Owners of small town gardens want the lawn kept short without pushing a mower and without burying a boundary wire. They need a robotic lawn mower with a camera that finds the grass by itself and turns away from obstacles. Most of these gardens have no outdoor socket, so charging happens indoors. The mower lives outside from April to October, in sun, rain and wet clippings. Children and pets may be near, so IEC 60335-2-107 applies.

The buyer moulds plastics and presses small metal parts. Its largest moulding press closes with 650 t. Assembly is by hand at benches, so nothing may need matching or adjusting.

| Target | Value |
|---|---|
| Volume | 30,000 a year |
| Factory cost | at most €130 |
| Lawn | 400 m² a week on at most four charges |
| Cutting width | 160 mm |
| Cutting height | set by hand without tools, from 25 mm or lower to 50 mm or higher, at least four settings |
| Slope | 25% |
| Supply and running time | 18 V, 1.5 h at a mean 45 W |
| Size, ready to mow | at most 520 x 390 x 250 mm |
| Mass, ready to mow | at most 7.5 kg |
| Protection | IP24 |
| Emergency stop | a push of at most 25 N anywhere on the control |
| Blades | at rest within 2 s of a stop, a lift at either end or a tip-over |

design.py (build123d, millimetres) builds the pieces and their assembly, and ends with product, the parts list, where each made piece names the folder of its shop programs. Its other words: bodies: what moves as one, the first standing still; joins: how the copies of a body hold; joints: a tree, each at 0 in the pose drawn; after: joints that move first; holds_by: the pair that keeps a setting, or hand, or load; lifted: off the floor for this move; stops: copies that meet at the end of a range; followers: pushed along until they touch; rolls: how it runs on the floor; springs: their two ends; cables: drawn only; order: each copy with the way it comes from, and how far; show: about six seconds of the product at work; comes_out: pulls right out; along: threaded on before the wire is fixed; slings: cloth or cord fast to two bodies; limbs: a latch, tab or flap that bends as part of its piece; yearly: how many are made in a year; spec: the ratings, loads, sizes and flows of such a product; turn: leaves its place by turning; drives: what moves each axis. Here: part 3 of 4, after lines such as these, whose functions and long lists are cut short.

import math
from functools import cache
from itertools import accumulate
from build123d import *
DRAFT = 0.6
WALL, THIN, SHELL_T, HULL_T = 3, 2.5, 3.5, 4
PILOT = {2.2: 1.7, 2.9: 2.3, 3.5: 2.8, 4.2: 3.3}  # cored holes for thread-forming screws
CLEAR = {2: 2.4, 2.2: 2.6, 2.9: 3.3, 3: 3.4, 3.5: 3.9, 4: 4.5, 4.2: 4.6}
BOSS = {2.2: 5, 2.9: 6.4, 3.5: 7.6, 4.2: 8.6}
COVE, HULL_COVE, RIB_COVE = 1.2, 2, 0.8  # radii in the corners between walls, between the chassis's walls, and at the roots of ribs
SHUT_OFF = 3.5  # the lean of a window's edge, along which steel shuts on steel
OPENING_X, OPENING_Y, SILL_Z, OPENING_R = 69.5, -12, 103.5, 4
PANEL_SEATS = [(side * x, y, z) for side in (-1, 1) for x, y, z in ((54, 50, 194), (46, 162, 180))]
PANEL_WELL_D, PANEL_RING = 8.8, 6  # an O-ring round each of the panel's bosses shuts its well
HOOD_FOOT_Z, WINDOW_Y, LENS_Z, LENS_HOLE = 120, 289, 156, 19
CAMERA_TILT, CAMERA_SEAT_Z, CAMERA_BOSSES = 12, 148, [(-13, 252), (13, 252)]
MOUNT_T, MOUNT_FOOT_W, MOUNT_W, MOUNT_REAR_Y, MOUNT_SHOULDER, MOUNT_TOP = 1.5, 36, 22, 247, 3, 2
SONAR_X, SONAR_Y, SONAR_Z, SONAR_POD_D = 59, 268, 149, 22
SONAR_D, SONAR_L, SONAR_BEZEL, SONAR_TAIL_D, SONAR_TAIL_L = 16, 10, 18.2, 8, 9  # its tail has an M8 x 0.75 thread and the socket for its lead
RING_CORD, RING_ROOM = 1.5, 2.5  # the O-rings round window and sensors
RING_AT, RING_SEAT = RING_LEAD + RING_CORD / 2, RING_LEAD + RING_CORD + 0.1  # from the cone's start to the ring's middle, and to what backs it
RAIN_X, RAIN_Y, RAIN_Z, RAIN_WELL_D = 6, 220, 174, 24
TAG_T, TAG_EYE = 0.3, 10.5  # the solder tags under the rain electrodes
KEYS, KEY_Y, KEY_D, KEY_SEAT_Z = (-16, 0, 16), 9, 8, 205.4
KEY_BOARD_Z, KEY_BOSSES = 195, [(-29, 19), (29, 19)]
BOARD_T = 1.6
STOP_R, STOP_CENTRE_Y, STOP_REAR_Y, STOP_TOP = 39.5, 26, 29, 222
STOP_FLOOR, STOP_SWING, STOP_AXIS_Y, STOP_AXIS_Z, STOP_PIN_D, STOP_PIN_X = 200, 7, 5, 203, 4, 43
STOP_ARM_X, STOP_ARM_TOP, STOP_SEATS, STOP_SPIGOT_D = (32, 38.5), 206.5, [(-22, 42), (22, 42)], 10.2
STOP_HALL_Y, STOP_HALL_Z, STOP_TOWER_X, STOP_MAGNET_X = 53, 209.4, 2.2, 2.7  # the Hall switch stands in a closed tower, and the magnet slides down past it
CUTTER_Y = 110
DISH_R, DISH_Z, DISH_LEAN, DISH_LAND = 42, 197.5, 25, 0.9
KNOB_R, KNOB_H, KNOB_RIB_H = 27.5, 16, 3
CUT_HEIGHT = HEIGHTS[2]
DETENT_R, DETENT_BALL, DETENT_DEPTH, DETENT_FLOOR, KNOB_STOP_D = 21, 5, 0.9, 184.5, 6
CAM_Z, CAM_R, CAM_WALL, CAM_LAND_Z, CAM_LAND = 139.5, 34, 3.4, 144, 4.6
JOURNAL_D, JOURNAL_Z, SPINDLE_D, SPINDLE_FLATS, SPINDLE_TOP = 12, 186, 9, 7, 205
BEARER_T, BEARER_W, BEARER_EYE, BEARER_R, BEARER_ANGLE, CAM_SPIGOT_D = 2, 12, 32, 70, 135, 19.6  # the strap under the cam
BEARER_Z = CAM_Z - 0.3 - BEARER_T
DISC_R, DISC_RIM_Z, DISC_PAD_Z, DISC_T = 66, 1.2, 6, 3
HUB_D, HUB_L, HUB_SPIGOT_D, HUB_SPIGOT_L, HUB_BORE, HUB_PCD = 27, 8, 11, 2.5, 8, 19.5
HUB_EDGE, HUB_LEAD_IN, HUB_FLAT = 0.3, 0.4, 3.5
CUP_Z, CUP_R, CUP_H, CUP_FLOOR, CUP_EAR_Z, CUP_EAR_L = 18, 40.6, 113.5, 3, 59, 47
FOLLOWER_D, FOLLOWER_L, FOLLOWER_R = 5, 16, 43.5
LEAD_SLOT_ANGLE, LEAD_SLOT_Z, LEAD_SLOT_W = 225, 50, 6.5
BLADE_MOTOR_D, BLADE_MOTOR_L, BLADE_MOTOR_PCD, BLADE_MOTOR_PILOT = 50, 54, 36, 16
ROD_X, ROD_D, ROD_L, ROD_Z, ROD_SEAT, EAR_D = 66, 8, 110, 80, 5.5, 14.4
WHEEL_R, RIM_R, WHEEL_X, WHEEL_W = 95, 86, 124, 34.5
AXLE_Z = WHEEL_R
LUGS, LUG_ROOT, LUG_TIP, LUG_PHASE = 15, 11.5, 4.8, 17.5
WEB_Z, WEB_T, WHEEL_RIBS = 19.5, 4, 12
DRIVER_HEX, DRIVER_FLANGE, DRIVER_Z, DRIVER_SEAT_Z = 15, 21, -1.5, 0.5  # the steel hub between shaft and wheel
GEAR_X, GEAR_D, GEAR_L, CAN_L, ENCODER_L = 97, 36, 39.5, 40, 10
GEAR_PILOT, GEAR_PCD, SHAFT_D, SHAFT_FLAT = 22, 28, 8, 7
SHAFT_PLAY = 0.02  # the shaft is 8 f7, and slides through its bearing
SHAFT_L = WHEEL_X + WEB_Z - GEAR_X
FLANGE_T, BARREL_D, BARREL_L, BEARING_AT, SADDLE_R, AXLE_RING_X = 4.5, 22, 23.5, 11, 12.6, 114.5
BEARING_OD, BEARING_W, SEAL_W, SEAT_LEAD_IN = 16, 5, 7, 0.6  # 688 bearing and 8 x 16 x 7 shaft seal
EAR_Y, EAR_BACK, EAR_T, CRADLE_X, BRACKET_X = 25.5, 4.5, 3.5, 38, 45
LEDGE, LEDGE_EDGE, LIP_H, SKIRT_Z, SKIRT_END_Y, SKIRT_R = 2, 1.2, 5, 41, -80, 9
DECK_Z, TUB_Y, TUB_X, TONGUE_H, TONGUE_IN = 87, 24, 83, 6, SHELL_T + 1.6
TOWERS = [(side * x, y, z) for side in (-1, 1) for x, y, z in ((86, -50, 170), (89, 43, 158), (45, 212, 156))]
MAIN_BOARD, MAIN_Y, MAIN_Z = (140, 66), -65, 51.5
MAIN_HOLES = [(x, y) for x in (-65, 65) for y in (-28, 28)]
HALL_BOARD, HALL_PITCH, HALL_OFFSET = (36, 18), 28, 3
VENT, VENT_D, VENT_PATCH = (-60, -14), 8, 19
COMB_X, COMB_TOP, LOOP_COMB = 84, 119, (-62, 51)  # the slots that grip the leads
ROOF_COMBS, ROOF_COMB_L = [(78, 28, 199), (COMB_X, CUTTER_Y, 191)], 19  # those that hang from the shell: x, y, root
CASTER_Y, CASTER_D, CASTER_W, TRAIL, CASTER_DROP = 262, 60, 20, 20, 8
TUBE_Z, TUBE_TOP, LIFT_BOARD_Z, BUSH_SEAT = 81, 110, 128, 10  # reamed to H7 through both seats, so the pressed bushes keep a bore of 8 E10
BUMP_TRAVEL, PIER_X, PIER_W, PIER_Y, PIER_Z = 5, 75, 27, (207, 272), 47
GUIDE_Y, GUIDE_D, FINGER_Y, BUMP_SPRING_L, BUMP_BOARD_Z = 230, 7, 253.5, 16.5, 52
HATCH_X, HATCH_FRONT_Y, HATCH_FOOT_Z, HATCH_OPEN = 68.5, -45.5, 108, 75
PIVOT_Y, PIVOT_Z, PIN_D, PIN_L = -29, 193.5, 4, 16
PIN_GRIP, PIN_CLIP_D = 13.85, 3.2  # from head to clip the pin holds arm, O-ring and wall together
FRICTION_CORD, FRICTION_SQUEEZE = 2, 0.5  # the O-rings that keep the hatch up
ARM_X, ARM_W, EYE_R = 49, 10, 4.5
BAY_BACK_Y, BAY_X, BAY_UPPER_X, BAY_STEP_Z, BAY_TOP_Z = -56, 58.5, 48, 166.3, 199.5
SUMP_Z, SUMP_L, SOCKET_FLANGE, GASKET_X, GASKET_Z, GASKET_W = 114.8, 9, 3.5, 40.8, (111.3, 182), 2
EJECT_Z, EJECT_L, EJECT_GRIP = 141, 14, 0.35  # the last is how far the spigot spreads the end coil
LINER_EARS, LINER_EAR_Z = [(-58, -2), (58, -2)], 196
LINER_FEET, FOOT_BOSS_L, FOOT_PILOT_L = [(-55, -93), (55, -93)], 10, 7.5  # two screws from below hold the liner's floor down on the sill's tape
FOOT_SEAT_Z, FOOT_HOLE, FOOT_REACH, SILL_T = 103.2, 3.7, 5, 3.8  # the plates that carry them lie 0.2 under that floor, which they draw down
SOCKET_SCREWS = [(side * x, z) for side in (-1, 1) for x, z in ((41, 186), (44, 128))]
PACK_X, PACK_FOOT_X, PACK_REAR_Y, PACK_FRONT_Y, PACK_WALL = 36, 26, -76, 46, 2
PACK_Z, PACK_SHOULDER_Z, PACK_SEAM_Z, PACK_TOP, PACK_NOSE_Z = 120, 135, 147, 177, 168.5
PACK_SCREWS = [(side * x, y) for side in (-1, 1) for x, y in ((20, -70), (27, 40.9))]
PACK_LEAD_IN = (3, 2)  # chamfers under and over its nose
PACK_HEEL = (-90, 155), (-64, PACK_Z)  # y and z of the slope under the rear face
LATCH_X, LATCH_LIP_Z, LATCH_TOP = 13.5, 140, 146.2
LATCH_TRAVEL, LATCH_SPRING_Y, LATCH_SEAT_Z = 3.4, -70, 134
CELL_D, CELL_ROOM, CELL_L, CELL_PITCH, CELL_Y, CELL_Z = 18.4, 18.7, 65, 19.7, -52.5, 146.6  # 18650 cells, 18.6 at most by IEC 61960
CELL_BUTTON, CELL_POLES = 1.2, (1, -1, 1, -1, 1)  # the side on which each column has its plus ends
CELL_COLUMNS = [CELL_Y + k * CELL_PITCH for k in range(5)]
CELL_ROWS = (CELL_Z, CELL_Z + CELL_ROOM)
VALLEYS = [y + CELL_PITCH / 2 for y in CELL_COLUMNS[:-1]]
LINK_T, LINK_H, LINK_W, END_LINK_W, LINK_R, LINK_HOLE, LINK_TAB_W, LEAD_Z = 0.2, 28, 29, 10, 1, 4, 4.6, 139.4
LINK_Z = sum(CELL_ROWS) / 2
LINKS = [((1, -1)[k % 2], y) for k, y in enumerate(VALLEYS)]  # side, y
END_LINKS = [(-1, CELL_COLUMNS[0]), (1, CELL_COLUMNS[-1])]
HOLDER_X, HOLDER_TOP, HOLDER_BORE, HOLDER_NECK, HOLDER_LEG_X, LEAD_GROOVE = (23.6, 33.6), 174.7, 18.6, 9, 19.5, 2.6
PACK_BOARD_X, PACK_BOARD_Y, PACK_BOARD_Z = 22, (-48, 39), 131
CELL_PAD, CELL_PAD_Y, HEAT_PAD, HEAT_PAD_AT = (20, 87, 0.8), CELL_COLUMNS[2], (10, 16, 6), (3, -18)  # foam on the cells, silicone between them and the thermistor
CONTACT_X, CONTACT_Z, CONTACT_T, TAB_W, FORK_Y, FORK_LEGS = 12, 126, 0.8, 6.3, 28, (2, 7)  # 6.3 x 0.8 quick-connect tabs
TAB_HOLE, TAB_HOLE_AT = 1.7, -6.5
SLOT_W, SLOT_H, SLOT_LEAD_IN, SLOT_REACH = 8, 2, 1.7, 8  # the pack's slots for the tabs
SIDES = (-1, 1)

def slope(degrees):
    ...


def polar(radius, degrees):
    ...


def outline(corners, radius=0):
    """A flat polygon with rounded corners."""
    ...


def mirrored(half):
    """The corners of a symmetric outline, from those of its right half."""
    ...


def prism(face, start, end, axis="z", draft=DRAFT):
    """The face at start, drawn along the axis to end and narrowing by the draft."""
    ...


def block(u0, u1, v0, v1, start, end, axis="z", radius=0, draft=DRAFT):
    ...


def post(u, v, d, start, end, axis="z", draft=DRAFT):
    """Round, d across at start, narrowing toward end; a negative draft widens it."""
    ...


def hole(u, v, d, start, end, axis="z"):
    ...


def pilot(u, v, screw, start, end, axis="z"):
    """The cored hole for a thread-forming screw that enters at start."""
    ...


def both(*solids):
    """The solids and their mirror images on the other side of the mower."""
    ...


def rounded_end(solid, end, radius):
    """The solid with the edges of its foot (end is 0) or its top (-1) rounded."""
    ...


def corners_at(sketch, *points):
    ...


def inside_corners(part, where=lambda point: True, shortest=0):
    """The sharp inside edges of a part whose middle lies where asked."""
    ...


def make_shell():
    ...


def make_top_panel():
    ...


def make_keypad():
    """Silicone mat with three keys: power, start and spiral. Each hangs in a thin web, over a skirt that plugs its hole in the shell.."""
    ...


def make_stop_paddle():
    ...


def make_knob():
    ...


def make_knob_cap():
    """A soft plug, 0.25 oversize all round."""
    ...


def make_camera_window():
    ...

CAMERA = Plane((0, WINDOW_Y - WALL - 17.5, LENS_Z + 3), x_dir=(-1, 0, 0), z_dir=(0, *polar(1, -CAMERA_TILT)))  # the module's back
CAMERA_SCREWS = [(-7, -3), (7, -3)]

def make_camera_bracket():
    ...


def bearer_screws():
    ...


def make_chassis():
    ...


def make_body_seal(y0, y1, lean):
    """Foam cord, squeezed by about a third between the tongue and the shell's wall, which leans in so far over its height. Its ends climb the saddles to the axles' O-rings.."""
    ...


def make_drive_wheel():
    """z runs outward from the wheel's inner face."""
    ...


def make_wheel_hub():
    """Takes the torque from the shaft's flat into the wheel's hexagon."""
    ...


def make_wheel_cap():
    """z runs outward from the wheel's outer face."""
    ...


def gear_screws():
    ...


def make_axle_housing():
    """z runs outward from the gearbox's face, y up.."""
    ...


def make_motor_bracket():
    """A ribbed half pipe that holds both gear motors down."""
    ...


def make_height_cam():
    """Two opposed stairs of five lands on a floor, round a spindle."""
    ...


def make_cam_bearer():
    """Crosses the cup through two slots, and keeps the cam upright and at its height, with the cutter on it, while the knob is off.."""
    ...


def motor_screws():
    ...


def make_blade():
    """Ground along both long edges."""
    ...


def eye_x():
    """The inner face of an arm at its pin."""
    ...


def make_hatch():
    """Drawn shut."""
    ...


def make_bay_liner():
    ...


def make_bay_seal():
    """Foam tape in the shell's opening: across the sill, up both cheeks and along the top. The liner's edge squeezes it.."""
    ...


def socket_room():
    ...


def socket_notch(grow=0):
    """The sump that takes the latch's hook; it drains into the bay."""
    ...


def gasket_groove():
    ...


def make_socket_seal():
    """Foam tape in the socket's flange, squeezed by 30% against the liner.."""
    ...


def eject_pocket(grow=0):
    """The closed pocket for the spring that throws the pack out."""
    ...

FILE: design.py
def make_pack_socket():
    """The tube that takes the pack.."""
    front, end = BAY_BACK_Y + THIN, PACK_FRONT_Y + 0.3 + THIN
    seat, spigot = PACK_FRONT_Y + EJECT_L, SPRINGS["eject"][0] - 2 * SPRINGS["eject"][1] + EJECT_GRIP
    with BuildPart() as socket:
        add([block(-PACK_X - 3.9, PACK_X + 3.9, PACK_Z - 3.5, PACK_TOP + 4, front, end, "y", 3, 0.5), socket_notch(THIN), eject_pocket(THIN)])
        add(prism(mirrored([(44, GASKET_Z[0] - 1.3), (47.5, PACK_Z - 3.6), (47.5, 150), (44.8, 158), (44.8, 190.5)]), front, front + SOCKET_FLANGE, "y"))
        add([*(post(x, z, BOSS[2.9], front, front + 9, "y") for x, z in SOCKET_SCREWS),
             *(block(side * CONTACT_X - 6, side * CONTACT_X + 6, CONTACT_Z - 2.6, CONTACT_Z + 2.6, end - 1, end + 2, "y") for side in SIDES)])
        add([socket_room(), *(hole(x, z, PILOT[2.9], front, front + 9, "y") for x, z in SOCKET_SCREWS),
             socket_notch(), gasket_groove(), eject_pocket(),
             *(block(side * CONTACT_X - half, side * CONTACT_X + half, CONTACT_Z - 0.65, CONTACT_Z + 0.65, PACK_FRONT_Y, y, "y", draft=0)  # the tabs float in these, and so find the forks
               for side in SIDES for half, y in ((TAB_W / 2 + 0.05, end + 2), (TAB_W / 2 + 1.45, end - 1)))], mode=Mode.SUBTRACT)
        add(post(0, EJECT_Z, spigot, seat, seat - 2, "y"))  # it grips the spring's last coil, which a cone leads on
        add(post(0, EJECT_Z, spigot - 4 * slope(DRAFT), seat - 2, seat - 3.5, "y", 25))
        add(post(0, EJECT_Z, spigot - 4, seat + THIN, seat - 1, "y"), mode=Mode.SUBTRACT)
    return socket.part


def tab_outline():
    """x runs rearward from the socket's outer face. The shoulders take the push of the pack, the barbs its pull; the slot's PP gives way to them and closes behind."""
    w = TAB_W / 2
    half = [(w - 1, -10), (w, -9), (w, -3), (w + 0.35, -0.6), (w + 0.35, -0.1), (w, -0.1), (w, 3), (w + 1.3, 3), (w + 1.3, 4.5), (w, 4.5), (w, 15), (w - 1, 16)]
    return [(v, -u) for u, v in mirrored(half)]


def make_contact_tab():
    with BuildPart() as tab:
        with BuildSketch():
            Polygon(*tab_outline(), align=None)
            with Locations((TAB_HOLE_AT, 0)):
                Circle(TAB_HOLE / 2, mode=Mode.SUBTRACT)
        extrude(amount=CONTACT_T)
    return tab.part


def fork_outline():
    """x forward, y up from the tab's middle."""
    up = PACK_BOARD_Z - CONTACT_Z
    prong = [(13.5, 1.1), (11.5, CONTACT_T / 2 - 0.1), (10.5, CONTACT_T / 2 - 0.1), (9, 0.9), (0.5, 0.9)]
    legs = [corner for at in FORK_LEGS[::-1] for corner in ((at + 0.6, up), (at + 0.6, up + 3), (at - 0.6, up + 3), (at - 0.6, up))]
    return [(-3, -2.4), (13.5, -2.3), *((u, -v) for u, v in prong), *prong[::-1], (13.5, 2.3), (0.5, 2.4), (0.5, up - 1.4), (8.8, up - 1.4), (8.8, up), *legs, (-3, up)]


def make_contact_fork():
    """Each prong is spread 0.1 by the tab and presses with 6 N.."""
    with BuildPart() as fork:
        with BuildSketch():
            Polygon(*fork_outline(), align=None)
        extrude(amount=CONTACT_T)
    return fork.part


def pack_plan(inset):
    return outline(mirrored([(PACK_FOOT_X + 0.5 - inset * 0.45, PACK_REAR_Y + inset), (PACK_X - inset, PACK_REAR_Y + 11 + inset * 0.4), (PACK_X - inset, PACK_FRONT_Y - inset)]), max(3 - inset, 1.5))


def cell_beds():
    return [hole(y, z + (CELL_ROOM - CELL_D) / 2, CELL_ROOM, -PACK_X, PACK_X, "x") for y in CELL_COLUMNS for z in CELL_ROWS]


def grip_ribs(start, end):
    """The upright ribs at both sides of the pack's rear face."""
    return both(*(block(x - w / 2, x + w / 2, PACK_REAR_Y - 2, PACK_REAR_Y + 1, start, end) for x, w in ((15.7, 1.8), (20.5, 2.4), (24.8, 1.8))))


def nose_chamfer(z, size, up):
    """What is cut from an edge of the pack's nose, at its foot (up is 1) or its top (-1)."""
    return prism([(PACK_FRONT_Y - size - 1, z - up), (PACK_FRONT_Y + 1, z - up), (PACK_FRONT_Y + 1, z + up * (size + 1))], -40, 40, "x", 0)


def legs(side):
    """Where a holder carries the board and fits over the base's ribs: in the valleys that have no lead."""
    return [y for link_side, y in LINKS if link_side != side]


def latch_notch():
    mouth = block(-LATCH_X - 1, LATCH_X + 1, -90, PACK_REAR_Y + 4, PACK_SEAM_Z, PACK_SEAM_Z - 11, draft=SHUT_OFF)
    return block(-LATCH_X - 0.45, LATCH_X + 0.45, -90, BAY_BACK_Y + 10, PACK_SEAM_Z, PACK_Z - 0.3, draft=0.5) + mouth


def base_room():
    w = PACK_WALL
    foot = block(w - PACK_FOOT_X, PACK_FOOT_X - w, PACK_REAR_Y + w + 0.2, PACK_FRONT_Y - w - 0.2, PACK_SHOULDER_Z + w + 2, PACK_Z + w)
    foot -= [prism([(-90, 158), (-62.8, PACK_Z + w), (-62.8, 100), (-90, 100)], -40, 40, "x", 0), nose_chamfer(PACK_Z, PACK_LEAD_IN[0] + w * math.sqrt(2), 1)]
    room = rounded_end(prism(pack_plan(w), PACK_SEAM_Z, PACK_SHOULDER_Z + w), 0, w / 2) + foot.fillet(w / 2, [e for e in foot.edges() if e.center().Z < PACK_SHOULDER_Z])
    cheek = block(LATCH_X - 1, LATCH_X + 2.3, -80, -62.5, PACK_Z, PACK_SEAM_Z, draft=0.5) - block(0, 20, -69.3, -64.7, PACK_SEAM_Z, LATCH_SEAT_Z - 2)
    # ribs that locate the cell holders and the board
    ribs = [block(*sorted((side * 26.5, side * PACK_X)), y - LEAD_GROOVE / 2 + 0.2, y + LEAD_GROOVE / 2 - 0.2, PACK_SHOULDER_Z, LEAD_Z + 0.6) for side in SIDES for y in legs(side)]
    rear, front, top = PACK_BOARD_Y[0] - 0.1, PACK_BOARD_Y[1] + 0.1, PACK_BOARD_Z + BOARD_T
    ribs += [*both(block(19.6, 21.4, rear - 6, rear, PACK_Z, top)), block(-0.9, 0.9, front, PACK_FRONT_Y, PACK_Z, top)]
    ribs += [block(x - 1.6, x + 1.6, y + 1.5, PACK_FRONT_Y, PACK_SHOULDER_Z, PACK_SEAM_Z) for x, y in PACK_SCREWS if y > 0]  # webs from the front bosses to the wall
    room -= [*both(cheek), *ribs, *(post(x, y, BOSS[2.2], PACK_SEAM_Z, PACK_Z, draft=-DRAFT) for x, y in PACK_SCREWS)]
    return room + [latch_notch(), *(pilot(x, y, 2.2, PACK_SEAM_Z, PACK_SHOULDER_Z + 2.5) for x, y in PACK_SCREWS)]


def contact_slots():
    """Each has a lead-in of 45 degrees, which gathers the tab that floats in the socket.."""
    front = PACK_FRONT_Y + SLOT_REACH
    throat = (0, front, PACK_FRONT_Y - PACK_WALL - 1, DRAFT)
    funnel = (SLOT_LEAD_IN, PACK_FRONT_Y, PACK_FRONT_Y - PACK_WALL, 45)
    mouth = (SLOT_LEAD_IN + SLOT_REACH * slope(DRAFT), front, PACK_FRONT_Y, DRAFT)
    return [block(side * CONTACT_X - SLOT_W / 2 - grow, side * CONTACT_X + SLOT_W / 2 + grow, CONTACT_Z - SLOT_H / 2 - grow, CONTACT_Z + SLOT_H / 2 + grow, start, end, "y", draft=draft)
            for side in SIDES for grow, start, end, draft in (throat, funnel, mouth)]


def shoulder_cove():
    """The round corner between the foot and the right shoulder."""
    x, z, lean = PACK_FOOT_X - slope(DRAFT), PACK_SHOULDER_Z, 2 * slope(DRAFT)
    face = outline([(x, z), (x + 2, z), (x + 2, z + 1), (x - 1, z + 1), (x - 1, z - 2), (x - lean, z - 2)])
    return prism(face.fillet_2d(PACK_WALL / 2, corners_at(face, (x, z))), PACK_REAR_Y + 11, PACK_FRONT_Y - 2, "y", 0)


def base_outside():
    with BuildPart() as base:
        add([prism(pack_plan(0), PACK_SEAM_Z, PACK_SHOULDER_Z), block(-PACK_FOOT_X, PACK_FOOT_X, PACK_REAR_Y + 0.2, PACK_FRONT_Y - 0.2, PACK_SHOULDER_Z + 1, PACK_Z, radius=1.5)])
        add(grip_ribs(PACK_SEAM_Z, PACK_SHOULDER_Z))
        add(both(shoulder_cove()))
        add([prism([*PACK_HEEL, *((y, 100) for y, _ in PACK_HEEL[::-1])], -40, 40, "x", 0), nose_chamfer(PACK_Z, PACK_LEAD_IN[0], 1), *contact_slots()], mode=Mode.SUBTRACT)
    return base.part


def make_pack_base():
    with BuildPart() as base:
        add(base_outside())
        add(base_room(), mode=Mode.SUBTRACT)
    return base.part


def case_wells():
    return [*(post(x, y, 4.7, PACK_SEAM_Z + THIN, PACK_TOP + 1, draft=-0.5) for x, y in PACK_SCREWS), *(hole(x, y, CLEAR[2.2], PACK_SEAM_Z, PACK_SEAM_Z + 3) for x, y in PACK_SCREWS)]


def case_room():
    w, notch = PACK_WALL, LATCH_TOP + LATCH_TRAVEL
    room = rounded_end(prism(pack_plan(w), PACK_SEAM_Z, PACK_TOP - w), -1, w / 2) - prism([(-80, PACK_NOSE_Z - 3.4), (-58.5, PACK_TOP - w + 0.5), (-80, 190)], -40, 40, "x", 0)
    room -= nose_chamfer(PACK_TOP, PACK_LEAD_IN[1] + w * math.sqrt(2) + 0.3, -1)
    rib = block(13, 14.7, CELL_COLUMNS[0] - 9, CELL_COLUMNS[-1] + 9, PACK_TOP, CELL_ROWS[1] + 4) + block(11, 17, PACK_REAR_Y, PACK_FRONT_Y, PACK_TOP, PACK_TOP - w, draft=0)
    beds = rib.fillet(RIB_COVE, inside_corners(rib)) - cell_beds()
    room -= [*both(beds), *(post(x, y, 7.8, PACK_SEAM_Z, PACK_TOP, draft=-0.5) for x, y in PACK_SCREWS), post(0, LATCH_SPRING_Y, 9, notch + 2, PACK_TOP, draft=-DRAFT)]
    return room + [post(0, LATCH_SPRING_Y, 6.2, notch, PACK_NOSE_Z - 1), block(-LATCH_X - 1, LATCH_X + 1, PACK_REAR_Y - 2.5, PACK_REAR_Y + 4, PACK_SEAM_Z, notch)]


def case_outside():
    with BuildPart() as case:
        add(prism(pack_plan(0), PACK_SEAM_Z, PACK_TOP))
        add([*grip_ribs(PACK_SEAM_Z, PACK_NOSE_Z - 1), *(block(x - 2.9, x + 2.9, PACK_REAR_Y - 2, PACK_REAR_Y + 1, LATCH_TOP + LATCH_TRAVEL - 0.5, PACK_TOP) for x in (-11.2, -3.8, 3.8, 11.2))])
        add([prism([(-80, PACK_NOSE_Z - 1), (-59, PACK_TOP + 0.5), (-80, 190)], -40, 40, "x", 0), nose_chamfer(PACK_TOP, PACK_LEAD_IN[1], -1), *case_wells()], mode=Mode.SUBTRACT)
    return case.part


def make_pack_case():
    with BuildPart() as case:
        add(case_outside())
        add(case_room(), mode=Mode.SUBTRACT)
    return case.part


def latch_room():
    hollow = prism([(-76, PACK_SEAM_Z), (-76.2, 137.5), (-65.2, 125), (-64.9, PACK_SEAM_Z)], -20, 20, "x", 0) & block(1.8 - LATCH_X, LATCH_X - 1.8, -90, -50, PACK_SEAM_Z, PACK_Z)
    return hollow - [block(-1.9, 1.9, LATCH_SPRING_Y - 3.2, -60, PACK_Z, LATCH_SEAT_Z), post(0, LATCH_SPRING_Y, 3.4, LATCH_SEAT_Z, LATCH_SEAT_Z + 3, draft=5)]

def make_pack_latch():
    catch, hook = BAY_BACK_Y + THIN + 0.3, PACK_Z - LATCH_TRAVEL + 0.3
    top = LATCH_TOP
    side = [(-78, top), (-78.2, 141.6), (-80.5, LATCH_LIP_Z + 0.6), (-80.6, LATCH_LIP_Z), (-80.2, 138.6), (-78.6, 137.6), (-66, 123), (-65.8, PACK_Z + 0.5), (catch, PACK_Z + 0.5), (catch + 0.05, hook),
            (catch + 1.2, hook), (catch + 6.2, PACK_Z + 0.5), (catch + 6.3, PACK_Z + 3.2), (-62.8, PACK_Z + 3.2), (-63, top)]
    with BuildPart() as latch:
        add(prism(side, -20, 20, "x", 0) & (block(-LATCH_X, LATCH_X, -90, -40, LATCH_LIP_Z, top) + block(-LATCH_X, LATCH_X, -90, -40, LATCH_LIP_Z, hook - 1)))
        add([block(-LATCH_X - 2, LATCH_X + 2, -69, -65, LATCH_LIP_Z, end) for end in (top - 1, LATCH_SEAT_Z - 2)])  # guide lugs
        add(latch_room(), mode=Mode.SUBTRACT)
        add(prism([(-78, 135.2), (-68.6, 124.3), (-68.2, 126.2), (-76.6, 136)], 3 - LATCH_X, LATCH_X - 3, "x", 0), mode=Mode.SUBTRACT)  # thumb hollow
    return latch.part


def holder_hollows(side):
    """What the core forms in a holder, drawn at +x: a pocket for each column, which stops a minus end at its rim and a plus end at its shoulder, and the hollows between them."""
    end, hollows = CELL_L / 2, []
    for y, pole in zip(CELL_COLUMNS, CELL_POLES):
        floor = end - (CELL_BUTTON - 0.05) * (pole == side)
        hollows += [post(y, z, HOLDER_BORE, floor, HOLDER_X[0], "x", -1) for z in CELL_ROWS]
        hollows += [block(y - HOLDER_NECK / 2 + 0.15, y + HOLDER_NECK / 2 - 0.15, PACK_SHOULDER_Z, PACK_TOP, floor, HOLDER_X[0], "x", draft=-SHUT_OFF)]
        hollows += [hole(y, z, HOLDER_NECK - 0.6, floor, end, "x") for z in CELL_ROWS if pole == side]
    hollows += [post(y + sign * (HOLDER_BORE / 2 - 2.1), LINK_Z, 3.2, HOLDER_X[0], end - 1, "x", 1) for sign, y in zip(SIDES, (CELL_COLUMNS[0], CELL_COLUMNS[-1]))]
    return hollows + [post(y, z, d, HOLDER_X[0], end, "x", 1) for y in VALLEYS for z, d in ((LINK_Z, 5.8), (HOLDER_TOP - 2.8, 3))]


def make_holder(side):
    """Keeps the cells 1.3 apart, covers the can's rim round each plus end, sinks the links in windows and carries the board.."""
    (inner, outer), end, foot = HOLDER_X, CELL_L / 2, PACK_SHOULDER_Z + PACK_WALL
    y0, y1 = CELL_COLUMNS[0] - HOLDER_BORE / 2 - 1.1, CELL_COLUMNS[-1] + HOLDER_BORE / 2 + 1.1
    last = dict(END_LINKS)[side]
    tabs = [*(y for link_side, y in LINKS if link_side == side), last + side * CELL_PITCH / 2]
    with BuildPart() as holder:
        add(prism([(y0, foot), (y1, foot), (y1, HOLDER_TOP - 4), (y1 - 4, HOLDER_TOP), (y0 + 4, HOLDER_TOP), (y0, HOLDER_TOP - 4)], inner, outer, "x"))
        chamfer(holder.faces().sort_by(Axis.X)[-1].edges().filter_by(Axis.Y), 0.5)  # clear of the coves in base and case
        add([block(y - 2.3, y + 2.3, PACK_BOARD_Z - 2, foot + 3, inner, HOLDER_LEG_X, "x") for y in legs(side)])
        add(block(y0, y1, PACK_BOARD_Z - 0.1, PACK_BOARD_Z + BOARD_T + 0.1, HOLDER_LEG_X - 1, PACK_BOARD_X + 0.1, "x", draft=0), mode=Mode.SUBTRACT)
        add(holder_hollows(side), mode=Mode.SUBTRACT)
        # windows for the links and their tabs; grooves for the leads and the base's ribs
        windows = [(y, LINK_W) for y in tabs[:-1]] + [(last, END_LINK_W)]
        add([block(y - w / 2 - 0.4, y + w / 2 + 0.4, LINK_Z - LINK_H / 2 - 0.4, LINK_Z + LINK_H / 2 + 0.4, end, outer, "x", draft=0) for y, w in windows], mode=Mode.SUBTRACT)
        add([*(block(y - LINK_TAB_W / 2 - 0.4, y + LINK_TAB_W / 2 + 0.4, foot - 1, CELL_Z, end, outer, "x", draft=0) for y in tabs[:-1]),
             block(*sorted((last + side * 2, last + side * CELL_PITCH)), foot - 1, CELL_Z - 1.5, end, outer, "x", draft=0)], mode=Mode.SUBTRACT)
        add([block(y - LEAD_GROOVE / 2 - 0.1, y + LEAD_GROOVE / 2 + 0.1, foot - 1, LEAD_Z + LEAD_GROOVE / 2, outer, inner if y in tabs else 26, "x") for y in (*tabs, *legs(side))], mode=Mode.SUBTRACT)
        if side < 0:
            mirror(about=Plane.YZ, mode=Mode.REPLACE)
    return holder.part


def make_left_holder():
    return make_holder(-1)


def make_right_holder():
    return make_holder(1)


def link_outline(end):
    """A link's corners, the middle of its solder tab, and the hole for its lead. An end link covers its own column only, and its tab points away from the next."""
    h, tab, drop = LINK_H / 2, LINK_TAB_W / 2, LEAD_Z - LINK_Z
    if not end:
        return mirrored([(tab, drop - 2), (tab, -h), (LINK_W / 2, -h), (LINK_W / 2, h)]), (0, drop), 1
    w, out = END_LINK_W / 2, CELL_PITCH / 2
    return [(-w, -h), (w - 2, -h), (out - tab, drop - 2), (out + tab, drop - 2), (out + tab, -h), (w, 2.5 - h), (w, h), (-w, h)], (out, drop), 1.8


def make_link(end):
    """Nickel-plated strip that is spot welded to the cells' ends.."""
    corners, tab, lead = link_outline(end)
    with BuildPart() as link:
        with BuildSketch() as plan:
            Polygon(*corners, align=None)
            fillet(plan.vertices(), LINK_R)
            Circle(LINK_HOLE / 2, mode=Mode.SUBTRACT)
            with Locations(tab):
                Circle(lead / 2, mode=Mode.SUBTRACT)
        extrude(amount=LINK_T)
    return link.part


def make_cell_link():
    return make_link(False)


def make_end_link():
    return make_link(True)


def make_board(size, holes, d):
    with BuildPart() as board:
        with BuildSketch():
            RectangleRounded(*size, 2)
            with Locations(*holes):
                Circle(d / 2, mode=Mode.SUBTRACT)
        extrude(amount=BOARD_T)
    return board.part


def make_main_board():
    return make_board(MAIN_BOARD, MAIN_HOLES, 3.2)


def make_hall_board():
    return make_board(HALL_BOARD, [(side * HALL_PITCH / 2, 0) for side in SIDES], 3.2)


def fork_holes():
    return [(side * CONTACT_X, FORK_Y + at) for side in SIDES for at in FORK_LEGS]


def make_protection_board():
    with BuildPart() as board:
        with BuildSketch():
            with Locations((0, sum(PACK_BOARD_Y) / 2)):
                RectangleRounded(2 * PACK_BOARD_X, PACK_BOARD_Y[1] - PACK_BOARD_Y[0], 1)
        extrude(amount=BOARD_T)
        with Locations(*fork_holes()):
            Hole(0.8)
    return board.part


KEY_BOARD = mirrored([(34, 2), (34, 24), (13, 24), (13, STOP_HALL_Y + 5)])


def make_keypad_board():
    with BuildPart() as board:
        with BuildSketch():
            Polygon(*KEY_BOARD, align=None)
            with Locations(*KEY_BOSSES):
                Circle(1.6, mode=Mode.SUBTRACT)
        extrude(amount=BOARD_T)
    return board.part


# Springs: outside diameter, wire, fitted length, free length, active coils.
SPRINGS = {"stop": (12.4, 0.8, STOP_TOP - THIN - STOP_FLOOR, 26, 5), "bumper": (6.6, 0.7, BUMP_SPRING_L, 20, 8),
           "latch": (5.6, 0.6, PACK_NOSE_Z - 1 - LATCH_SEAT_Z, 42, 12), "detent": (4.8, 0.5, 10.3, 13.5, 7), "eject": (10, 0.9, EJECT_L, 25, 5)}


def make_spring(name):
    outside, wire, length = SPRINGS[name][:3]
    with BuildPart() as spring:
        with BuildSketch():
            Circle(outside / 2)
            Circle(outside / 2 - wire, mode=Mode.SUBTRACT)
        extrude(amount=length)
    return spring.part


def make_stop_spring():
    return make_spring("stop")


def make_bumper_spring():
    return make_spring("bumper")


def make_latch_spring():
    return make_spring("latch")


def make_detent_spring():
    return make_spring("detent")


def make_eject_spring():
    return make_spring("eject")


# Bought parts

def make_turned(profile):
    with BuildPart() as part:
        with BuildSketch(Plane.XZ):
            Polygon(*profile, align=None)
        revolve(axis=Axis.Z)
    return part.part


def make_ring(bore, outside, length):
    return make_turned([(bore / 2, 0), (outside / 2, 0), (outside / 2, length), (bore / 2, length)])


def make_pan_screw(d, length, head, height, point):
    """Pan head with a cross recess; point: the length and the diameter of its tip."""
    with BuildPart() as screw:
        add(make_turned([(0, -length), (point[1] / 2, -length), (d / 2, point[0] - length), (d / 2, 0), (head / 2, 0), (head / 2, height * 0.5), (head * 0.33, height), (0, height)]))
        with BuildSketch(Plane.XY.offset(height)):
            Rectangle(head * 0.5, d * 0.2)
            Rectangle(d * 0.2, head * 0.5)
        extrude(amount=-height * 0.6, mode=Mode.SUBTRACT)
    return screw.part


@cache
def make_tapping_screw(d, length):
    return make_pan_screw(d, length, round(1.9 * d, 1), round(0.83 * d, 1), (0.8 * d, 0.2 * d))


@cache
def make_machine_screw(d, length):
    """ISO 7045."""
    return make_pan_screw(d, length, *{2: (4, 1.6), 3: (5.6, 2.4), 4: (8, 3.1)}[d], (0.12 * d, 0.77 * d))


def make_blade_screw():
    """DIN 923 M4: the origin is the shoulder's end."""
    with BuildPart() as screw:
        add(make_turned([(0, -5), (1.6, -5), (2, -4.6), (2, 0), (2.75, 0), (2.75, DISC_RIM_Z), (4.25, DISC_RIM_Z), (4.25, DISC_RIM_Z + 2), (3.85, DISC_RIM_Z + 2.4), (0, DISC_RIM_Z + 2.4)]))
        with Locations((0, 0, DISC_RIM_Z + 2.4)):
            Box(9, 1.2, 2.4, mode=Mode.SUBTRACT)
    return screw.part


def make_insert():
    """Heat-set, M4 x 6."""
    return make_turned([(2, -6), (2.5, -6), (2.5, 0), (2, 0)])


def make_rain_electrode():
    """ISO 7380 M3 x 8, stainless."""
    with BuildPart() as screw:
        add(make_turned([(0, -8), (1.15, -8), (1.5, -7.6), (1.5, 0), (2.85, 0), (2.85, 0.3), (2.3, 1.1), (1.3, 1.65), (0, 1.65)]))
        with BuildSketch(Plane.XY.offset(1.65)):
            RegularPolygon(1, 6, major_radius=False)
        extrude(amount=-1.1, mode=Mode.SUBTRACT)
    return screw.part


def make_set_screw():
    """ISO 4026 M4 x 10."""
    with BuildPart() as screw:
        add(make_turned([(0, -10), (1.5, -10), (2, -9.5), (2, 0), (0, 0)]))
        with BuildSketch():
            RegularPolygon(1, 6, major_radius=False)
        extrude(amount=-3.9, mode=Mode.SUBTRACT)
    return screw.part


def make_nut():
    """ISO 4032 M3."""
    with BuildPart() as nut:
        with BuildSketch():
            RegularPolygon(2.75, 6, major_radius=False)
            Circle(1.5, mode=Mode.SUBTRACT)
        extrude(amount=2.4)
    return nut.part


def make_solder_tag():
    """M3, straight."""
    with BuildPart() as tag:
        with BuildSketch():
            Circle(2.75)
            Rectangle(12, 3, align=(Align.MIN, Align.CENTER))
            Circle(1.6, mode=Mode.SUBTRACT)
            with Locations((TAG_EYE, 0)):
                Circle(0.7, mode=Mode.SUBTRACT)
        extrude(amount=TAG_T)
    return tag.part


def make_pad(width, length, thickness):
    with BuildPart() as pad:
        Box(width, length, thickness, align=(Align.CENTER, Align.CENTER, Align.MIN))
    return pad.part


def make_vent():
    return make_turned([(0, 0), (VENT_PATCH / 2, 0), (VENT_PATCH / 2, 0.3), (0, 0.3)])


def make_dowel(d, length):
    return make_turned([(0, 0), (0.4 * d, 0), (d / 2, d / 10), (d / 2, length - d / 10), (0.4 * d, length), (0, length)])


def make_o_ring(bore, cord):
    with BuildPart() as ring:
        Torus((bore + cord) / 2, cord / 2)
    return ring.part


def make_e_clip(groove, outside, thickness):
    """DIN 6799."""
    mouth = 0.41 * groove
    with BuildPart() as clip:
        with BuildSketch():
            Circle(outside / 2)
            Circle(groove / 2, mode=Mode.SUBTRACT)
            Polygon((0, -mouth), (groove / 2, -mouth), (outside / 2 + 1, -mouth - 0.2), (outside / 2 + 1, mouth + 0.2), (groove / 2, mouth), (0, mouth), align=None, mode=Mode.SUBTRACT)
        extrude(amount=thickness)
    return clip.part


def make_hatch_pin():
    """The origin is under its head."""
    r, groove = PIN_D / 2, PIN_CLIP_D / 2
    return make_turned([(0, -PIN_L), (r - 0.4, -PIN_L), (r, 0.5 - PIN_L), (r, -PIN_GRIP - 0.65), (groove, -PIN_GRIP - 0.65), (groove, -PIN_GRIP), (r, -PIN_GRIP), (r, 0), (3, 0), (3, 0.7), (2.7, 1), (0, 1)])


def make_sensor_nut():
    with BuildPart() as nut:
        with BuildSketch():
            RegularPolygon(5, 6, major_radius=False)
            Circle(SONAR_TAIL_D / 2, mode=Mode.SUBTRACT)
        extrude(amount=2)
    return nut.part


def make_detent_ball():
    with BuildPart() as ball:
        Sphere(DETENT_BALL / 2)
    return ball.part


def make_magnet():
    return make_turned([(0, 0), (2.85, 0), (3, 0.2), (3, 2.8), (2.85, 3), (0, 3)])


def make_caster_bush():
    """Flanged plain bush 8 x 10 x 10."""
    return make_turned([(4, -9), (4.54, -9), (5, -8.2), (5, 0), (7.5, 0), (7.5, 1), (4.3, 1), (4, 0.7)])


def make_cell():
    r = CELL_D / 2
    return make_turned([(0, 0), (r - 0.4, 0), (r, 0.5), (r, CELL_L - CELL_BUTTON - 0.5), (r - 0.4, CELL_L - CELL_BUTTON), (3.3, CELL_L - CELL_BUTTON), (3.3, CELL_L), (0, CELL_L)])


def make_shaft_seal():
    """The air side lies on z = 0."""
    r, big = (SHAFT_D - SHAFT_PLAY) / 2, BEARING_OD / 2
    return make_turned([(big - 0.3, 0), (big, 0.7), (big, SEAL_W - 0.7), (big - 0.3, SEAL_W), (big - 1.1, SEAL_W), (big - 1.1, 2), (r + 1.8, 2), (r + 2.2, 5.6), (r + 1.5, 6.6), (r, 5), (r + 1, 2), (r + 1.2, 0)])


def make_gearbox():
    with BuildPart() as box:
        add(hole(0, 0, GEAR_D, 0, -GEAR_L))
        chamfer(box.edges(), 0.4)
        add([make_ring(GEAR_D - 0.8, GEAR_D, 0.5).moved(Location((0, 0, z))) for z in (-8, 2 - GEAR_L)], mode=Mode.SUBTRACT)
        add(hole(0, 0, GEAR_PILOT, 0, 2.5))
        add([hole(0, 0, SHAFT_D + 0.2, -7, 3), *(hole(x, y, 3, -7, 0) for x, y in gear_screws())], mode=Mode.SUBTRACT)
    return box.part


ENCODER_PLUG = (-GEAR_D / 2 - 3, -GEAR_L - CAN_L - ENCODER_L / 2)  # y, z on the gear motor


def make_wheel_motor():
    end = -GEAR_L - CAN_L
    with BuildPart() as motor:
        add(hole(0, 0, GEAR_D, -GEAR_L, end))
        fillet(motor.edges().group_by(Axis.Z)[0], 1)
        add(hole(0, 0, GEAR_D - 4, end, end - ENCODER_L))  # encoder under its cap
        add(block(-7.5, 7.5, ENCODER_PLUG[1] - 2.5, ENCODER_PLUG[1] + 2.5, -12, ENCODER_PLUG[0], "y", draft=0))  # six-way socket
        add(block(-6.5, 6.5, ENCODER_PLUG[1] - 1.8, ENCODER_PLUG[1] + 1.8, ENCODER_PLUG[0] + 3, ENCODER_PLUG[0], "y", draft=0), mode=Mode.SUBTRACT)
    return motor.part


def make_wheel_shaft():
    with BuildPart() as shaft:
        add(hole(0, 0, SHAFT_D - SHAFT_PLAY, -7, SHAFT_L))
        chamfer(shaft.edges().group_by(Axis.Z)[-1], 0.4)
        add([block(SHAFT_FLAT - SHAFT_D / 2, 5, -5, 5, SHAFT_L - WEB_Z + DRIVER_Z, SHAFT_L, draft=0), hole(0, 0, 4, SHAFT_L - 12, SHAFT_L)], mode=Mode.SUBTRACT)
    return shaft.part


def make_blade_motor_stator():
    """The mounting face lies on z = 0; the shaft points down."""
    r = BLADE_MOTOR_D / 2
    with BuildPart() as motor:
        add(make_turned([(4.1, -2), (BLADE_MOTOR_PILOT / 2, -2), (BLADE_MOTOR_PILOT / 2, 0), (r, 0), (r, 8), (r - 0.3, 8), (r - 0.3, BLADE_MOTOR_L - 8), (r, BLADE_MOTOR_L - 8), (r, BLADE_MOTOR_L - 1),
                         (r - 1, BLADE_MOTOR_L), (0, BLADE_MOTOR_L), (0, BLADE_MOTOR_L - 2), (4.1, BLADE_MOTOR_L - 2), (4.1, BLADE_MOTOR_L - 9.5), (13, BLADE_MOTOR_L - 9.5), (13, 9.5), (4.1, 9.5)]))
        add([hole(x, y, 3, 0, 7) for x, y in motor_screws()], mode=Mode.SUBTRACT)
    return motor.part


def make_blade_motor_rotor():
    tip = DISC_PAD_Z + DISC_T - HUB_SPIGOT_L - CUP_Z - CUP_FLOOR
    notch = tip + HUB_SPIGOT_L + HUB_L / 2
    with BuildPart() as rotor:
        add(make_turned([(0, tip), (3.6, tip), (3.99, tip + 0.4), (3.99, 9.6), (12.6, 9.6), (12.6, BLADE_MOTOR_L - 9.6), (4, BLADE_MOTOR_L - 9.6), (4, BLADE_MOTOR_L - 2.5), (0, BLADE_MOTOR_L - 2.5)]))
        add(block(-5, 5, HUB_FLAT, 5, notch - 2.1, notch + 2.1, draft=0), mode=Mode.SUBTRACT)  # the flat for the hub's set screw
    return rotor.part


def make_camera():
    """The lens looks along z."""
    with BuildPart() as camera:
        add([block(-10, 10, -10, 10, 0, 5, radius=1.5, draft=0), hole(0, 0, 14, 5, 9), hole(0, 0, 12, 9, 12), hole(0, 0, 14, 12, 15)])  # M12 x 0.5 lens
        add([post(0, 0, 10, 15, 14.2, draft=60), *(hole(x, y, 2, 0, 4.5) for x, y in CAMERA_SCREWS)], mode=Mode.SUBTRACT)
    return camera.part


def make_ultrasonic_sensor():
    """The bezel keeps the O-ring in its bore."""
    r, bezel, tail = SONAR_D / 2, SONAR_BEZEL / 2, SONAR_TAIL_D / 2
    return make_turned([(0, 4 - SONAR_TAIL_L), (tail - 1.2, 4 - SONAR_TAIL_L), (tail - 1.2, -SONAR_TAIL_L), (tail - 0.4, -SONAR_TAIL_L), (tail, 0.4 - SONAR_TAIL_L), (tail, 0), (r - 0.5, 0), (r, 0.5),
                        (r, SONAR_L + 0.2), (bezel, SONAR_L + 0.2), (bezel, SONAR_L + 1.2), (bezel - 0.6, SONAR_L + 1.8), (r - 2, SONAR_L + 1.8), (r - 2, SONAR_L + 1.5), (0, SONAR_L + 1.5)])


def at(x, y, z, turn=0):
    return Location((x, y, z), (0, 0, turn))


def flipped(x, y, z):
    """Upside down: a screw that goes in from below."""
    return Location((x, y, z), (180, 0, 0))


def facing(point, z_dir, x_dir=None):
    return Plane(point, x_dir=x_dir, z_dir=z_dir).location


def axle(side, x, turn=0):
    """On the drive axle, x from the middle, with z pointing outward."""
    return facing((side * x, 0, AXLE_Z), (side, 0, 0), (0, side, 0)) * Rotation(0, 0, turn)


def spin(side):
    """The turn that gives both wheels' lugs the same phase."""
    return 90 + side * LUG_PHASE


def cutter(z, x=0, y=0, turn=0):
    """On the cutter, z above the blades' underside."""
    return at(x, CUTTER_Y + y, CUT_HEIGHT + z, turn)


def copies(name, count, first=1):
    return [f"{name}-{k}" for k in range(first, first + count)]


def put(names, direction, travel):
    return {"put": [names] if isinstance(names, str) else names, "from": direction, "travel": travel}


def cable(d, colour, *points):
    """A lead through (body, point) or (body, point, direction); where no direction is given it follows its neighbours."""
    spots = [Vector(*p[1]) for p in points]
    ways = [Vector(*p[2]) if len(p) > 2 else (spots[k + 1] - spots[k]).normalized() + (spots[k] - spots[k - 1]).normalized() for k, p in enumerate(points)]
    return {"d": d, "finish": f"{colour} rubber", "through": [[p[0], [round(v, 1) for v in s], [round(v, 2) for v in w.normalized()]] for p, s, w in zip(points, spots, ways)]}


UP, DOWN, FORE, AFT = [0, 0, 1], [0, 0, -1], [0, 1, 0], [0, -1, 0]
BALL_Z = DISH_Z + 0.5 + DETENT_DEPTH - DETENT_BALL / 2
KEY_REACH = KEY_D / 2 + 0.1
HALL_PLACES = [*(at(side * PIER_X, GUIDE_Y, BUMP_BOARD_Z, 90) for side in SIDES), at(0, CASTER_Y, LIFT_BOARD_Z)]

# Keyed sockets on the boards, in the boards' own coordinates.
PLUGS = {"left wheel": (-17, 27), "right wheel": (17, 27), "blade": (-46, 25), "pack": (47, 23), "left bump": (-60, 14), "right bump": (60, 12), "left sonar": (-60, 5),
         "right sonar": (60, 3), "keypad": (-58, -5), "lift": (60, -6), "rain": (-60, -14), "camera": (60, -15)}
HALL_PLUG, KEY_PLUG = (-4, 0), (-26, 9)
CELL_PADS = [(-1, PACK_BOARD_Y[0] + 2.8), *LINKS, (1, CELL_COLUMNS[-1] + CELL_PITCH / 2)]  # pack minus, four taps, pack plus
CELL_PAD_X = 17.3


def from_main(plug, lane, rise=0, coil=None):
    """Up from a socket of the main board and forward over the gear motor. A lead to the shell first lies in a coil at that height, so that the shell lifts off plugged in."""
    x, y = PLUGS[plug]
    over, side = AXLE_Z + GEAR_D / 2 + 8 + rise, math.copysign(1, x)
    turn = [((38, -54, 0), (-1, -0.3)), ((24, -74, 0), (0, -1)), ((46, -96, 0), (1, 0)), ((68, -74, 3), (0, 1))] if coil else []
    return [("frame", (x, MAIN_Y + y, MAIN_Z + 9), UP), *(("frame", (side * u, v, coil + w), (side * du, dv, 0)) for (u, v, w), (du, dv) in turn),
            ("frame", ((x + lane) / 2, -31 - rise / 2, 94 + rise / 2)), ("frame", (lane, 0, over), FORE)]


def combed(side, z):
    """Past the tower and through the comb that keeps a lead off the cutter."""
    return [("frame", (side * 74, 50, z + 6)), *(("frame", (side * COMB_X, CUTTER_Y + end * 7, z), FORE) for end in SIDES)]


def to_roof(plug, lane, rise, coil, depth, aside=0):
    """From the main board through a slack coil, and only then through both combs of the shell, depth under their roots."""
    side = math.copysign(1, lane)
    (x, y, root), _ = ROOF_COMBS
    return [*from_main(plug, lane, rise, coil)[:-1], ("frame", (side * (x - 2) + aside, depth / 2 - 10, 150), UP), ("frame", (side * x + aside, y - 26 + depth / 2, root - depth - 14), (0, 0.4, 1)),
            *(("frame", (side * x + aside, y + end * 7, root - depth), FORE) for x, y, root in ROOF_COMBS for end in SIDES)]


def to_hall(place):
    return (place * Location((*HALL_PLUG, 9))).position


def cell_lead(d, colour, side, y, *down):
    """From a link's tab along the holder's groove, and down to its hole in the board."""
    return cable(d, colour, *(("pack", (side * x, y, LEAD_Z), (-side, 0, 0)) for x in (CELL_L / 2, HOLDER_X[0])), *(down or [("pack", (side * CELL_PAD_X, y, PACK_BOARD_Z + BOARD_T), DOWN)]))


def on_cup(radius, z):
    x, y = polar(radius, LEAD_SLOT_ANGLE)
    return x, CUTTER_Y + y, CUT_HEIGHT + CUP_Z + z


def made(name, material, finish, **more):
    return {name: {"folder": name.lower().replace(" ", "_"), "material": material, "finish": finish, **more}}


def tapped(d, pitch, points, start, end):
    return [{"male": False, "d": d, "pitch": pitch, "from": [x, y, start], "to": [x, y, end]} for x, y in points]


GREEN, BLACK, GREY, RED = "#1f5a26 plastic", "#1c1c1d plastic", "#303032 plastic", "#d93a40 plastic"
GEAR_MOTOR = "planetary gear motor 36 mm, 18 V 12 W, 139:1, 35 rpm, 2 N m, Hall encoder"
BLADE_MOTOR = "brushless motor 50 x 54, 18 V 50 W, 3500 rpm, 0.13 N m, Hall sensors, two sealed ball bearings"
BUSH = "flanged plain bush 8 x 10 x 10, flange 15, plastic"
HUB_THREAD = {"male": False, "d": 4, "pitch": 0.7, "from": [0, HUB_D / 2, HUB_L / 2], "to": [0, HUB_BORE / 2, HUB_L / 2]}
WASHER = {"bought": "large or penny washer ISO7093 M3.5, 11 x 0.8, zinc steel", "material": "steel", "finish": "zinc steel", "grams": 0.5}


def stainless(name, grams):
    return {"bought": f"{name}, stainless", "material": "stainless steel", "finish": "stainless steel", "grams": grams}


def drive_steps(k, side):
    """The bearing is pressed into the bare housing, which stands on the anvil; both then slide over the shaft, so no press bears on the gears."""
    out = [side, 0, 0]
    return [{"group": f"housing {k}", "steps": [{"put": [f"Axle housing-{k}"]}, put([f"Axle bearing outer-{k}", f"Axle bearing inner-{k}"], out, 20)]},
            {"group": f"drive {k}", "steps": [{"put": [f"Gearbox-{k}", f"Wheel motor-{k}", f"Wheel shaft-{k}"]}, put(f"@housing {k}", out, 65), put(copies("Gearbox screw", 4, 4 * k - 3), out, 60),
                                             put(f"Shaft seal-{k}", out, 40), put(f"Axle O-ring-{k}", out, 40)]}]


if __name__ == "__main__":
    wheel, cap, housing, gearbox, motor, shaft = make_drive_wheel(), make_wheel_cap(), make_axle_housing(), make_gearbox(), make_wheel_motor(), make_wheel_shaft()
    outer_ring, inner_ring, seal, axle_ring = make_ring(10.9, BEARING_OD, BEARING_W), make_ring(SHAFT_D, 10.8, BEARING_W), make_shaft_seal(), make_o_ring(BARREL_D, 2)
    washer, wheel_washer, magnet, bush, hall, blade = make_ring(3.7, 11, 0.8), make_ring(5.3, 20, 1.2), make_magnet(), make_caster_bush(), make_hall_board(), make_blade()
    rod, follower, pin, insert, blade_screw = make_dowel(ROD_D, ROD_L), make_dowel(FOLLOWER_D, FOLLOWER_L), make_hatch_pin(), make_insert(), make_blade_screw()
    cell, link, end_link, fork, tab, bumper_spring = make_cell(), make_cell_link(), make_end_link(), make_contact_fork(), make_contact_tab(), make_bumper_spring()
    sonar, electrode, nut, tiny, small, medium = make_ultrasonic_sensor(), make_rain_electrode(), make_nut(), make_tapping_screw(2.2, 9.5), make_tapping_screw(2.9, 9.5), make_tapping_screw(3.5, 13)
    cup, under, wheel_hub, tag = CUP_Z, Rotation(180, 0, 0), make_wheel_hub(), make_solder_tag()
    assembly = Compound(children=[
        Location() * make_chassis(),  # Chassis-1
        at(*VENT, SKIRT_Z + HULL_T) * make_vent(),  # Vent membrane-1
        Location() * make_shell(),  # Shell-1
        *[flipped(x, y, z - WALL) * make_tapping_screw(4.2, 16) for x, y, z in TOWERS],  # Shell screw
        Location() * make_body_seal(SADDLE_R + WALL + 0.1, 400, 1),  # Front seal-1
        Location() * make_body_seal(-200, -SADDLE_R - WALL - 0.1, 0.5),  # Rear seal-1
        Location() * make_top_panel(),  # Top panel-1
        *[at(x, y, z + RING_AT) * make_o_ring(PANEL_RING, RING_CORD) for x, y, z in PANEL_SEATS],  # Panel O-ring
        *[flipped(x, y, z - THIN) * small for x, y, z in PANEL_SEATS],  # Panel screw
        Location() * make_keypad(),  # Keypad-1
        at(0, 0, KEY_BOARD_Z - BOARD_T) * make_keypad_board(),  # Keypad board-1
        *[flipped(x, y, KEY_BOARD_Z - BOARD_T) * small for x, y in KEY_BOSSES],  # Keypad screw
        Location() * make_stop_paddle(),  # Stop paddle-1
        *[at(x, y, STOP_FLOOR) * make_stop_spring() for x, y in STOP_SEATS],  # Stop spring
        facing((STOP_MAGNET_X + 0.05, STOP_HALL_Y, STOP_HALL_Z), (1, 0, 0)) * magnet,  # Stop magnet-1
        at(0, WINDOW_Y, 0) * make_camera_window(),  # Camera window-1
        facing((0, WINDOW_Y - RING_AT, LENS_Z), FORE) * make_o_ring(LENS_HOLE, RING_CORD),  # Window O-ring-1
        Location() * make_camera_bracket(),  # Camera bracket-1
        CAMERA.location * make_camera(),  # Camera-1
        *[CAMERA.location * flipped(x, y, -MOUNT_T) * make_machine_screw(2, 5) for x, y in CAMERA_SCREWS],  # Camera screw
        *[flipped(x, y, CAMERA_SEAT_Z - MOUNT_T) * small for x, y in CAMERA_BOSSES],  # Camera bracket screw
        *[facing((side * SONAR_X, SONAR_Y - 2 - SONAR_L, SONAR_Z), FORE) * sonar for side in SIDES],  # Ultrasonic sensor
        *[facing((side * SONAR_X, SONAR_Y - 3.1, SONAR_Z), FORE) * make_o_ring(SONAR_D, RING_CORD) for side in SIDES],  # Sensor O-ring
        *[facing((side * SONAR_X, SONAR_Y - 1.75 - SONAR_L - THIN, SONAR_Z), AFT) * make_sensor_nut() for side in SIDES],  # Sensor nut
        *[at(side * RAIN_X, RAIN_Y, RAIN_Z + 0.5) * electrode for side in SIDES],  # Rain electrode
        *[at(side * RAIN_X, RAIN_Y, RAIN_Z) * make_ring(3.2, 7, 0.5) for side in SIDES],  # Electrode washer
        *[at(side * RAIN_X, RAIN_Y, RAIN_Z - WALL - TAG_T, -90) * tag for side in SIDES],  # Solder tag
        *[flipped(side * RAIN_X, RAIN_Y, RAIN_Z - WALL - TAG_T) * nut for side in SIDES],  # Electrode nut
        Location() * make_bay_seal(),  # Bay seal-1
        Location() * make_bay_liner(),  # Bay liner-1
        *[flipped(x, y, z) * small for places, z in ((LINER_EARS, LINER_EAR_Z - 3.1), (LINER_FEET, SILL_Z - SILL_T)) for x, y in places],  # Liner screw
        Location() * make_pack_socket(),  # Pack socket-1
        Location() * make_socket_seal(),  # Socket seal-1
        facing((0, PACK_FRONT_Y, EJECT_Z), FORE) * make_eject_spring(),  # Eject spring-1
        *[facing((x, BAY_BACK_Y, z), AFT) * small for x, z in SOCKET_SCREWS],  # Socket screw
        *[at(side * CONTACT_X, PACK_FRONT_Y + 2.3 + THIN, CONTACT_Z - CONTACT_T / 2, -90) * tab for side in SIDES],  # Contact tab
        at(0, PIVOT_Y, PIVOT_Z) * Rotation(-HATCH_OPEN, 0, 0) * at(0, -PIVOT_Y, -PIVOT_Z) * make_hatch(),  # Hatch-1
        *[facing((side * (eye_x() + ARM_W), PIVOT_Y, PIVOT_Z), (side, 0, 0)) * pin for side in SIDES],  # Hatch pin
        *[facing((side * (eye_x() + ARM_W - PIN_GRIP), PIVOT_Y, PIVOT_Z), (-side, 0, 0), AFT) * make_e_clip(PIN_CLIP_D, 7, 0.6) for side in SIDES],  # Hatch clip
        *[facing((side * (eye_x() - (FRICTION_CORD - FRICTION_SQUEEZE) / 2), PIVOT_Y, PIVOT_Z), (side, 0, 0)) * make_o_ring(PIN_D, FRICTION_CORD) for side in SIDES],  # Hatch O-ring
        Location() * make_pack_base(),  # Pack base-1
        Location() * make_pack_case(),  # Pack case-1
        *[at(x, y, PACK_SEAM_Z + THIN) * tiny for x, y in PACK_SCREWS],  # Pack screw
        Location() * make_pack_latch(),  # Pack latch-1
        at(0, LATCH_SPRING_Y, LATCH_SEAT_Z) * make_latch_spring(),  # Latch spring-1
        *[facing((-side * CELL_L / 2, y, z), (side, 0, 0)) * cell for side, y in zip(CELL_POLES, CELL_COLUMNS) for z in CELL_ROWS],  # Cell
        Location() * make_left_holder(),  # Left holder-1
        Location() * make_right_holder(),  # Right holder-1
        at(0, CELL_PAD_Y, PACK_TOP - PACK_WALL - CELL_PAD[2]) * make_pad(*CELL_PAD),  # Cell pad-1
        at(*HEAT_PAD_AT, PACK_BOARD_Z + BOARD_T) * make_pad(*HEAT_PAD),  # Thermal pad-1
        *[facing((side * CELL_L / 2, y, LINK_Z), (side, 0, 0), (0, side, 0)) * link for side, y in LINKS],  # Cell link
        *[facing((side * CELL_L / 2, y, LINK_Z), (side, 0, 0), (0, side, 0)) * end_link for side, y in END_LINKS],  # End link
        at(0, 0, PACK_BOARD_Z + BOARD_T) * Rotation(0, 180, 0) * make_protection_board(),  # Protection board-1
        *[facing((side * CONTACT_X - CONTACT_T / 2, FORK_Y, CONTACT_Z), (1, 0, 0), FORE) * fork for side in SIDES],  # Contact fork
        at(0, MAIN_Y, MAIN_Z) * make_main_board(),  # Main board-1
        *[at(x, MAIN_Y + y, MAIN_Z + BOARD_T) * small for x, y in MAIN_HOLES],  # Main board screw
        *[place * hall for place in HALL_PLACES],  # Hall board
        *[place * at(side * HALL_PITCH / 2, 0, BOARD_T) * small for place in HALL_PLACES for side in SIDES],  # Hall board screw
        *[axle(side, GEAR_X) * gearbox for side in SIDES],  # Gearbox
        *[axle(side, GEAR_X) * motor for side in SIDES],  # Wheel motor
        *[axle(side, GEAR_X, spin(side)) * shaft for side in SIDES],  # Wheel shaft
        *[axle(side, GEAR_X) * housing for side in SIDES],  # Axle housing
        *[axle(side, GEAR_X + FLANGE_T) * at(x, y, 0) * make_machine_screw(3, 10) for side in SIDES for x, y in gear_screws()],  # Gearbox screw
        *[axle(side, GEAR_X + BEARING_AT) * outer_ring for side in SIDES],  # Axle bearing outer
        *[axle(side, GEAR_X + BEARING_AT) * inner_ring for side in SIDES],  # Axle bearing inner

        *[axle(side, GEAR_X + BEARING_AT + BEARING_W + SEAL_W) * under * seal for side in SIDES],  # Shaft seal
        *[axle(side, AXLE_RING_X) * axle_ring for side in SIDES],  # Axle O-ring
        *[at(side * (GEAR_X - EAR_BACK), end * EAR_Y, DECK_Z + EAR_T) * medium for side in SIDES for end in SIDES],  # Housing screw
        at(0, 0, AXLE_Z) * make_motor_bracket(),  # Motor bracket-1
        *[at(0, end * EAR_Y, AXLE_Z + WALL) * medium for end in SIDES],  # Bracket screw
        *[axle(side, WHEEL_X, spin(side)) * wheel_hub for side in SIDES],  # Wheel hub
        *[axle(side, WHEEL_X, spin(side)) * wheel for side in SIDES],  # Drive wheel
        *[axle(side, WHEEL_X + WEB_Z + WEB_T) * wheel_washer for side in SIDES],  # Wheel washer
        *[axle(side, WHEEL_X + WEB_Z + WEB_T + 1.2) * make_machine_screw(4, 12) for side in SIDES],  # Wheel screw
        *[axle(side, WHEEL_X + WHEEL_W) * cap for side in SIDES],  # Wheel cap
        at(0, CUTTER_Y, DISH_Z) * make_knob(),  # Knob-1
        at(0, CUTTER_Y, DISH_Z + KNOB_H - 2.4) * make_knob_cap(),  # Knob cap-1
        at(0, CUTTER_Y, SPINDLE_TOP + 2.5) * make_tapping_screw(2.9, 13),  # Knob screw-1
        at(0, CUTTER_Y, CAM_Z) * make_height_cam(),  # Height cam-1
        at(0, CUTTER_Y, BEARER_Z, BEARER_ANGLE) * make_cam_bearer(),  # Cam bearer-1
        *[at(x, y, BEARER_Z + BEARER_T) * medium for x, y in bearer_screws()],  # Bearer screw
        at(0, CUTTER_Y, JOURNAL_Z + 1.3) * make_o_ring(JOURNAL_D, 2),  # Spindle O-ring-1
        at(0, CUTTER_Y - DETENT_R, BALL_Z) * make_detent_ball(),  # Detent ball-1
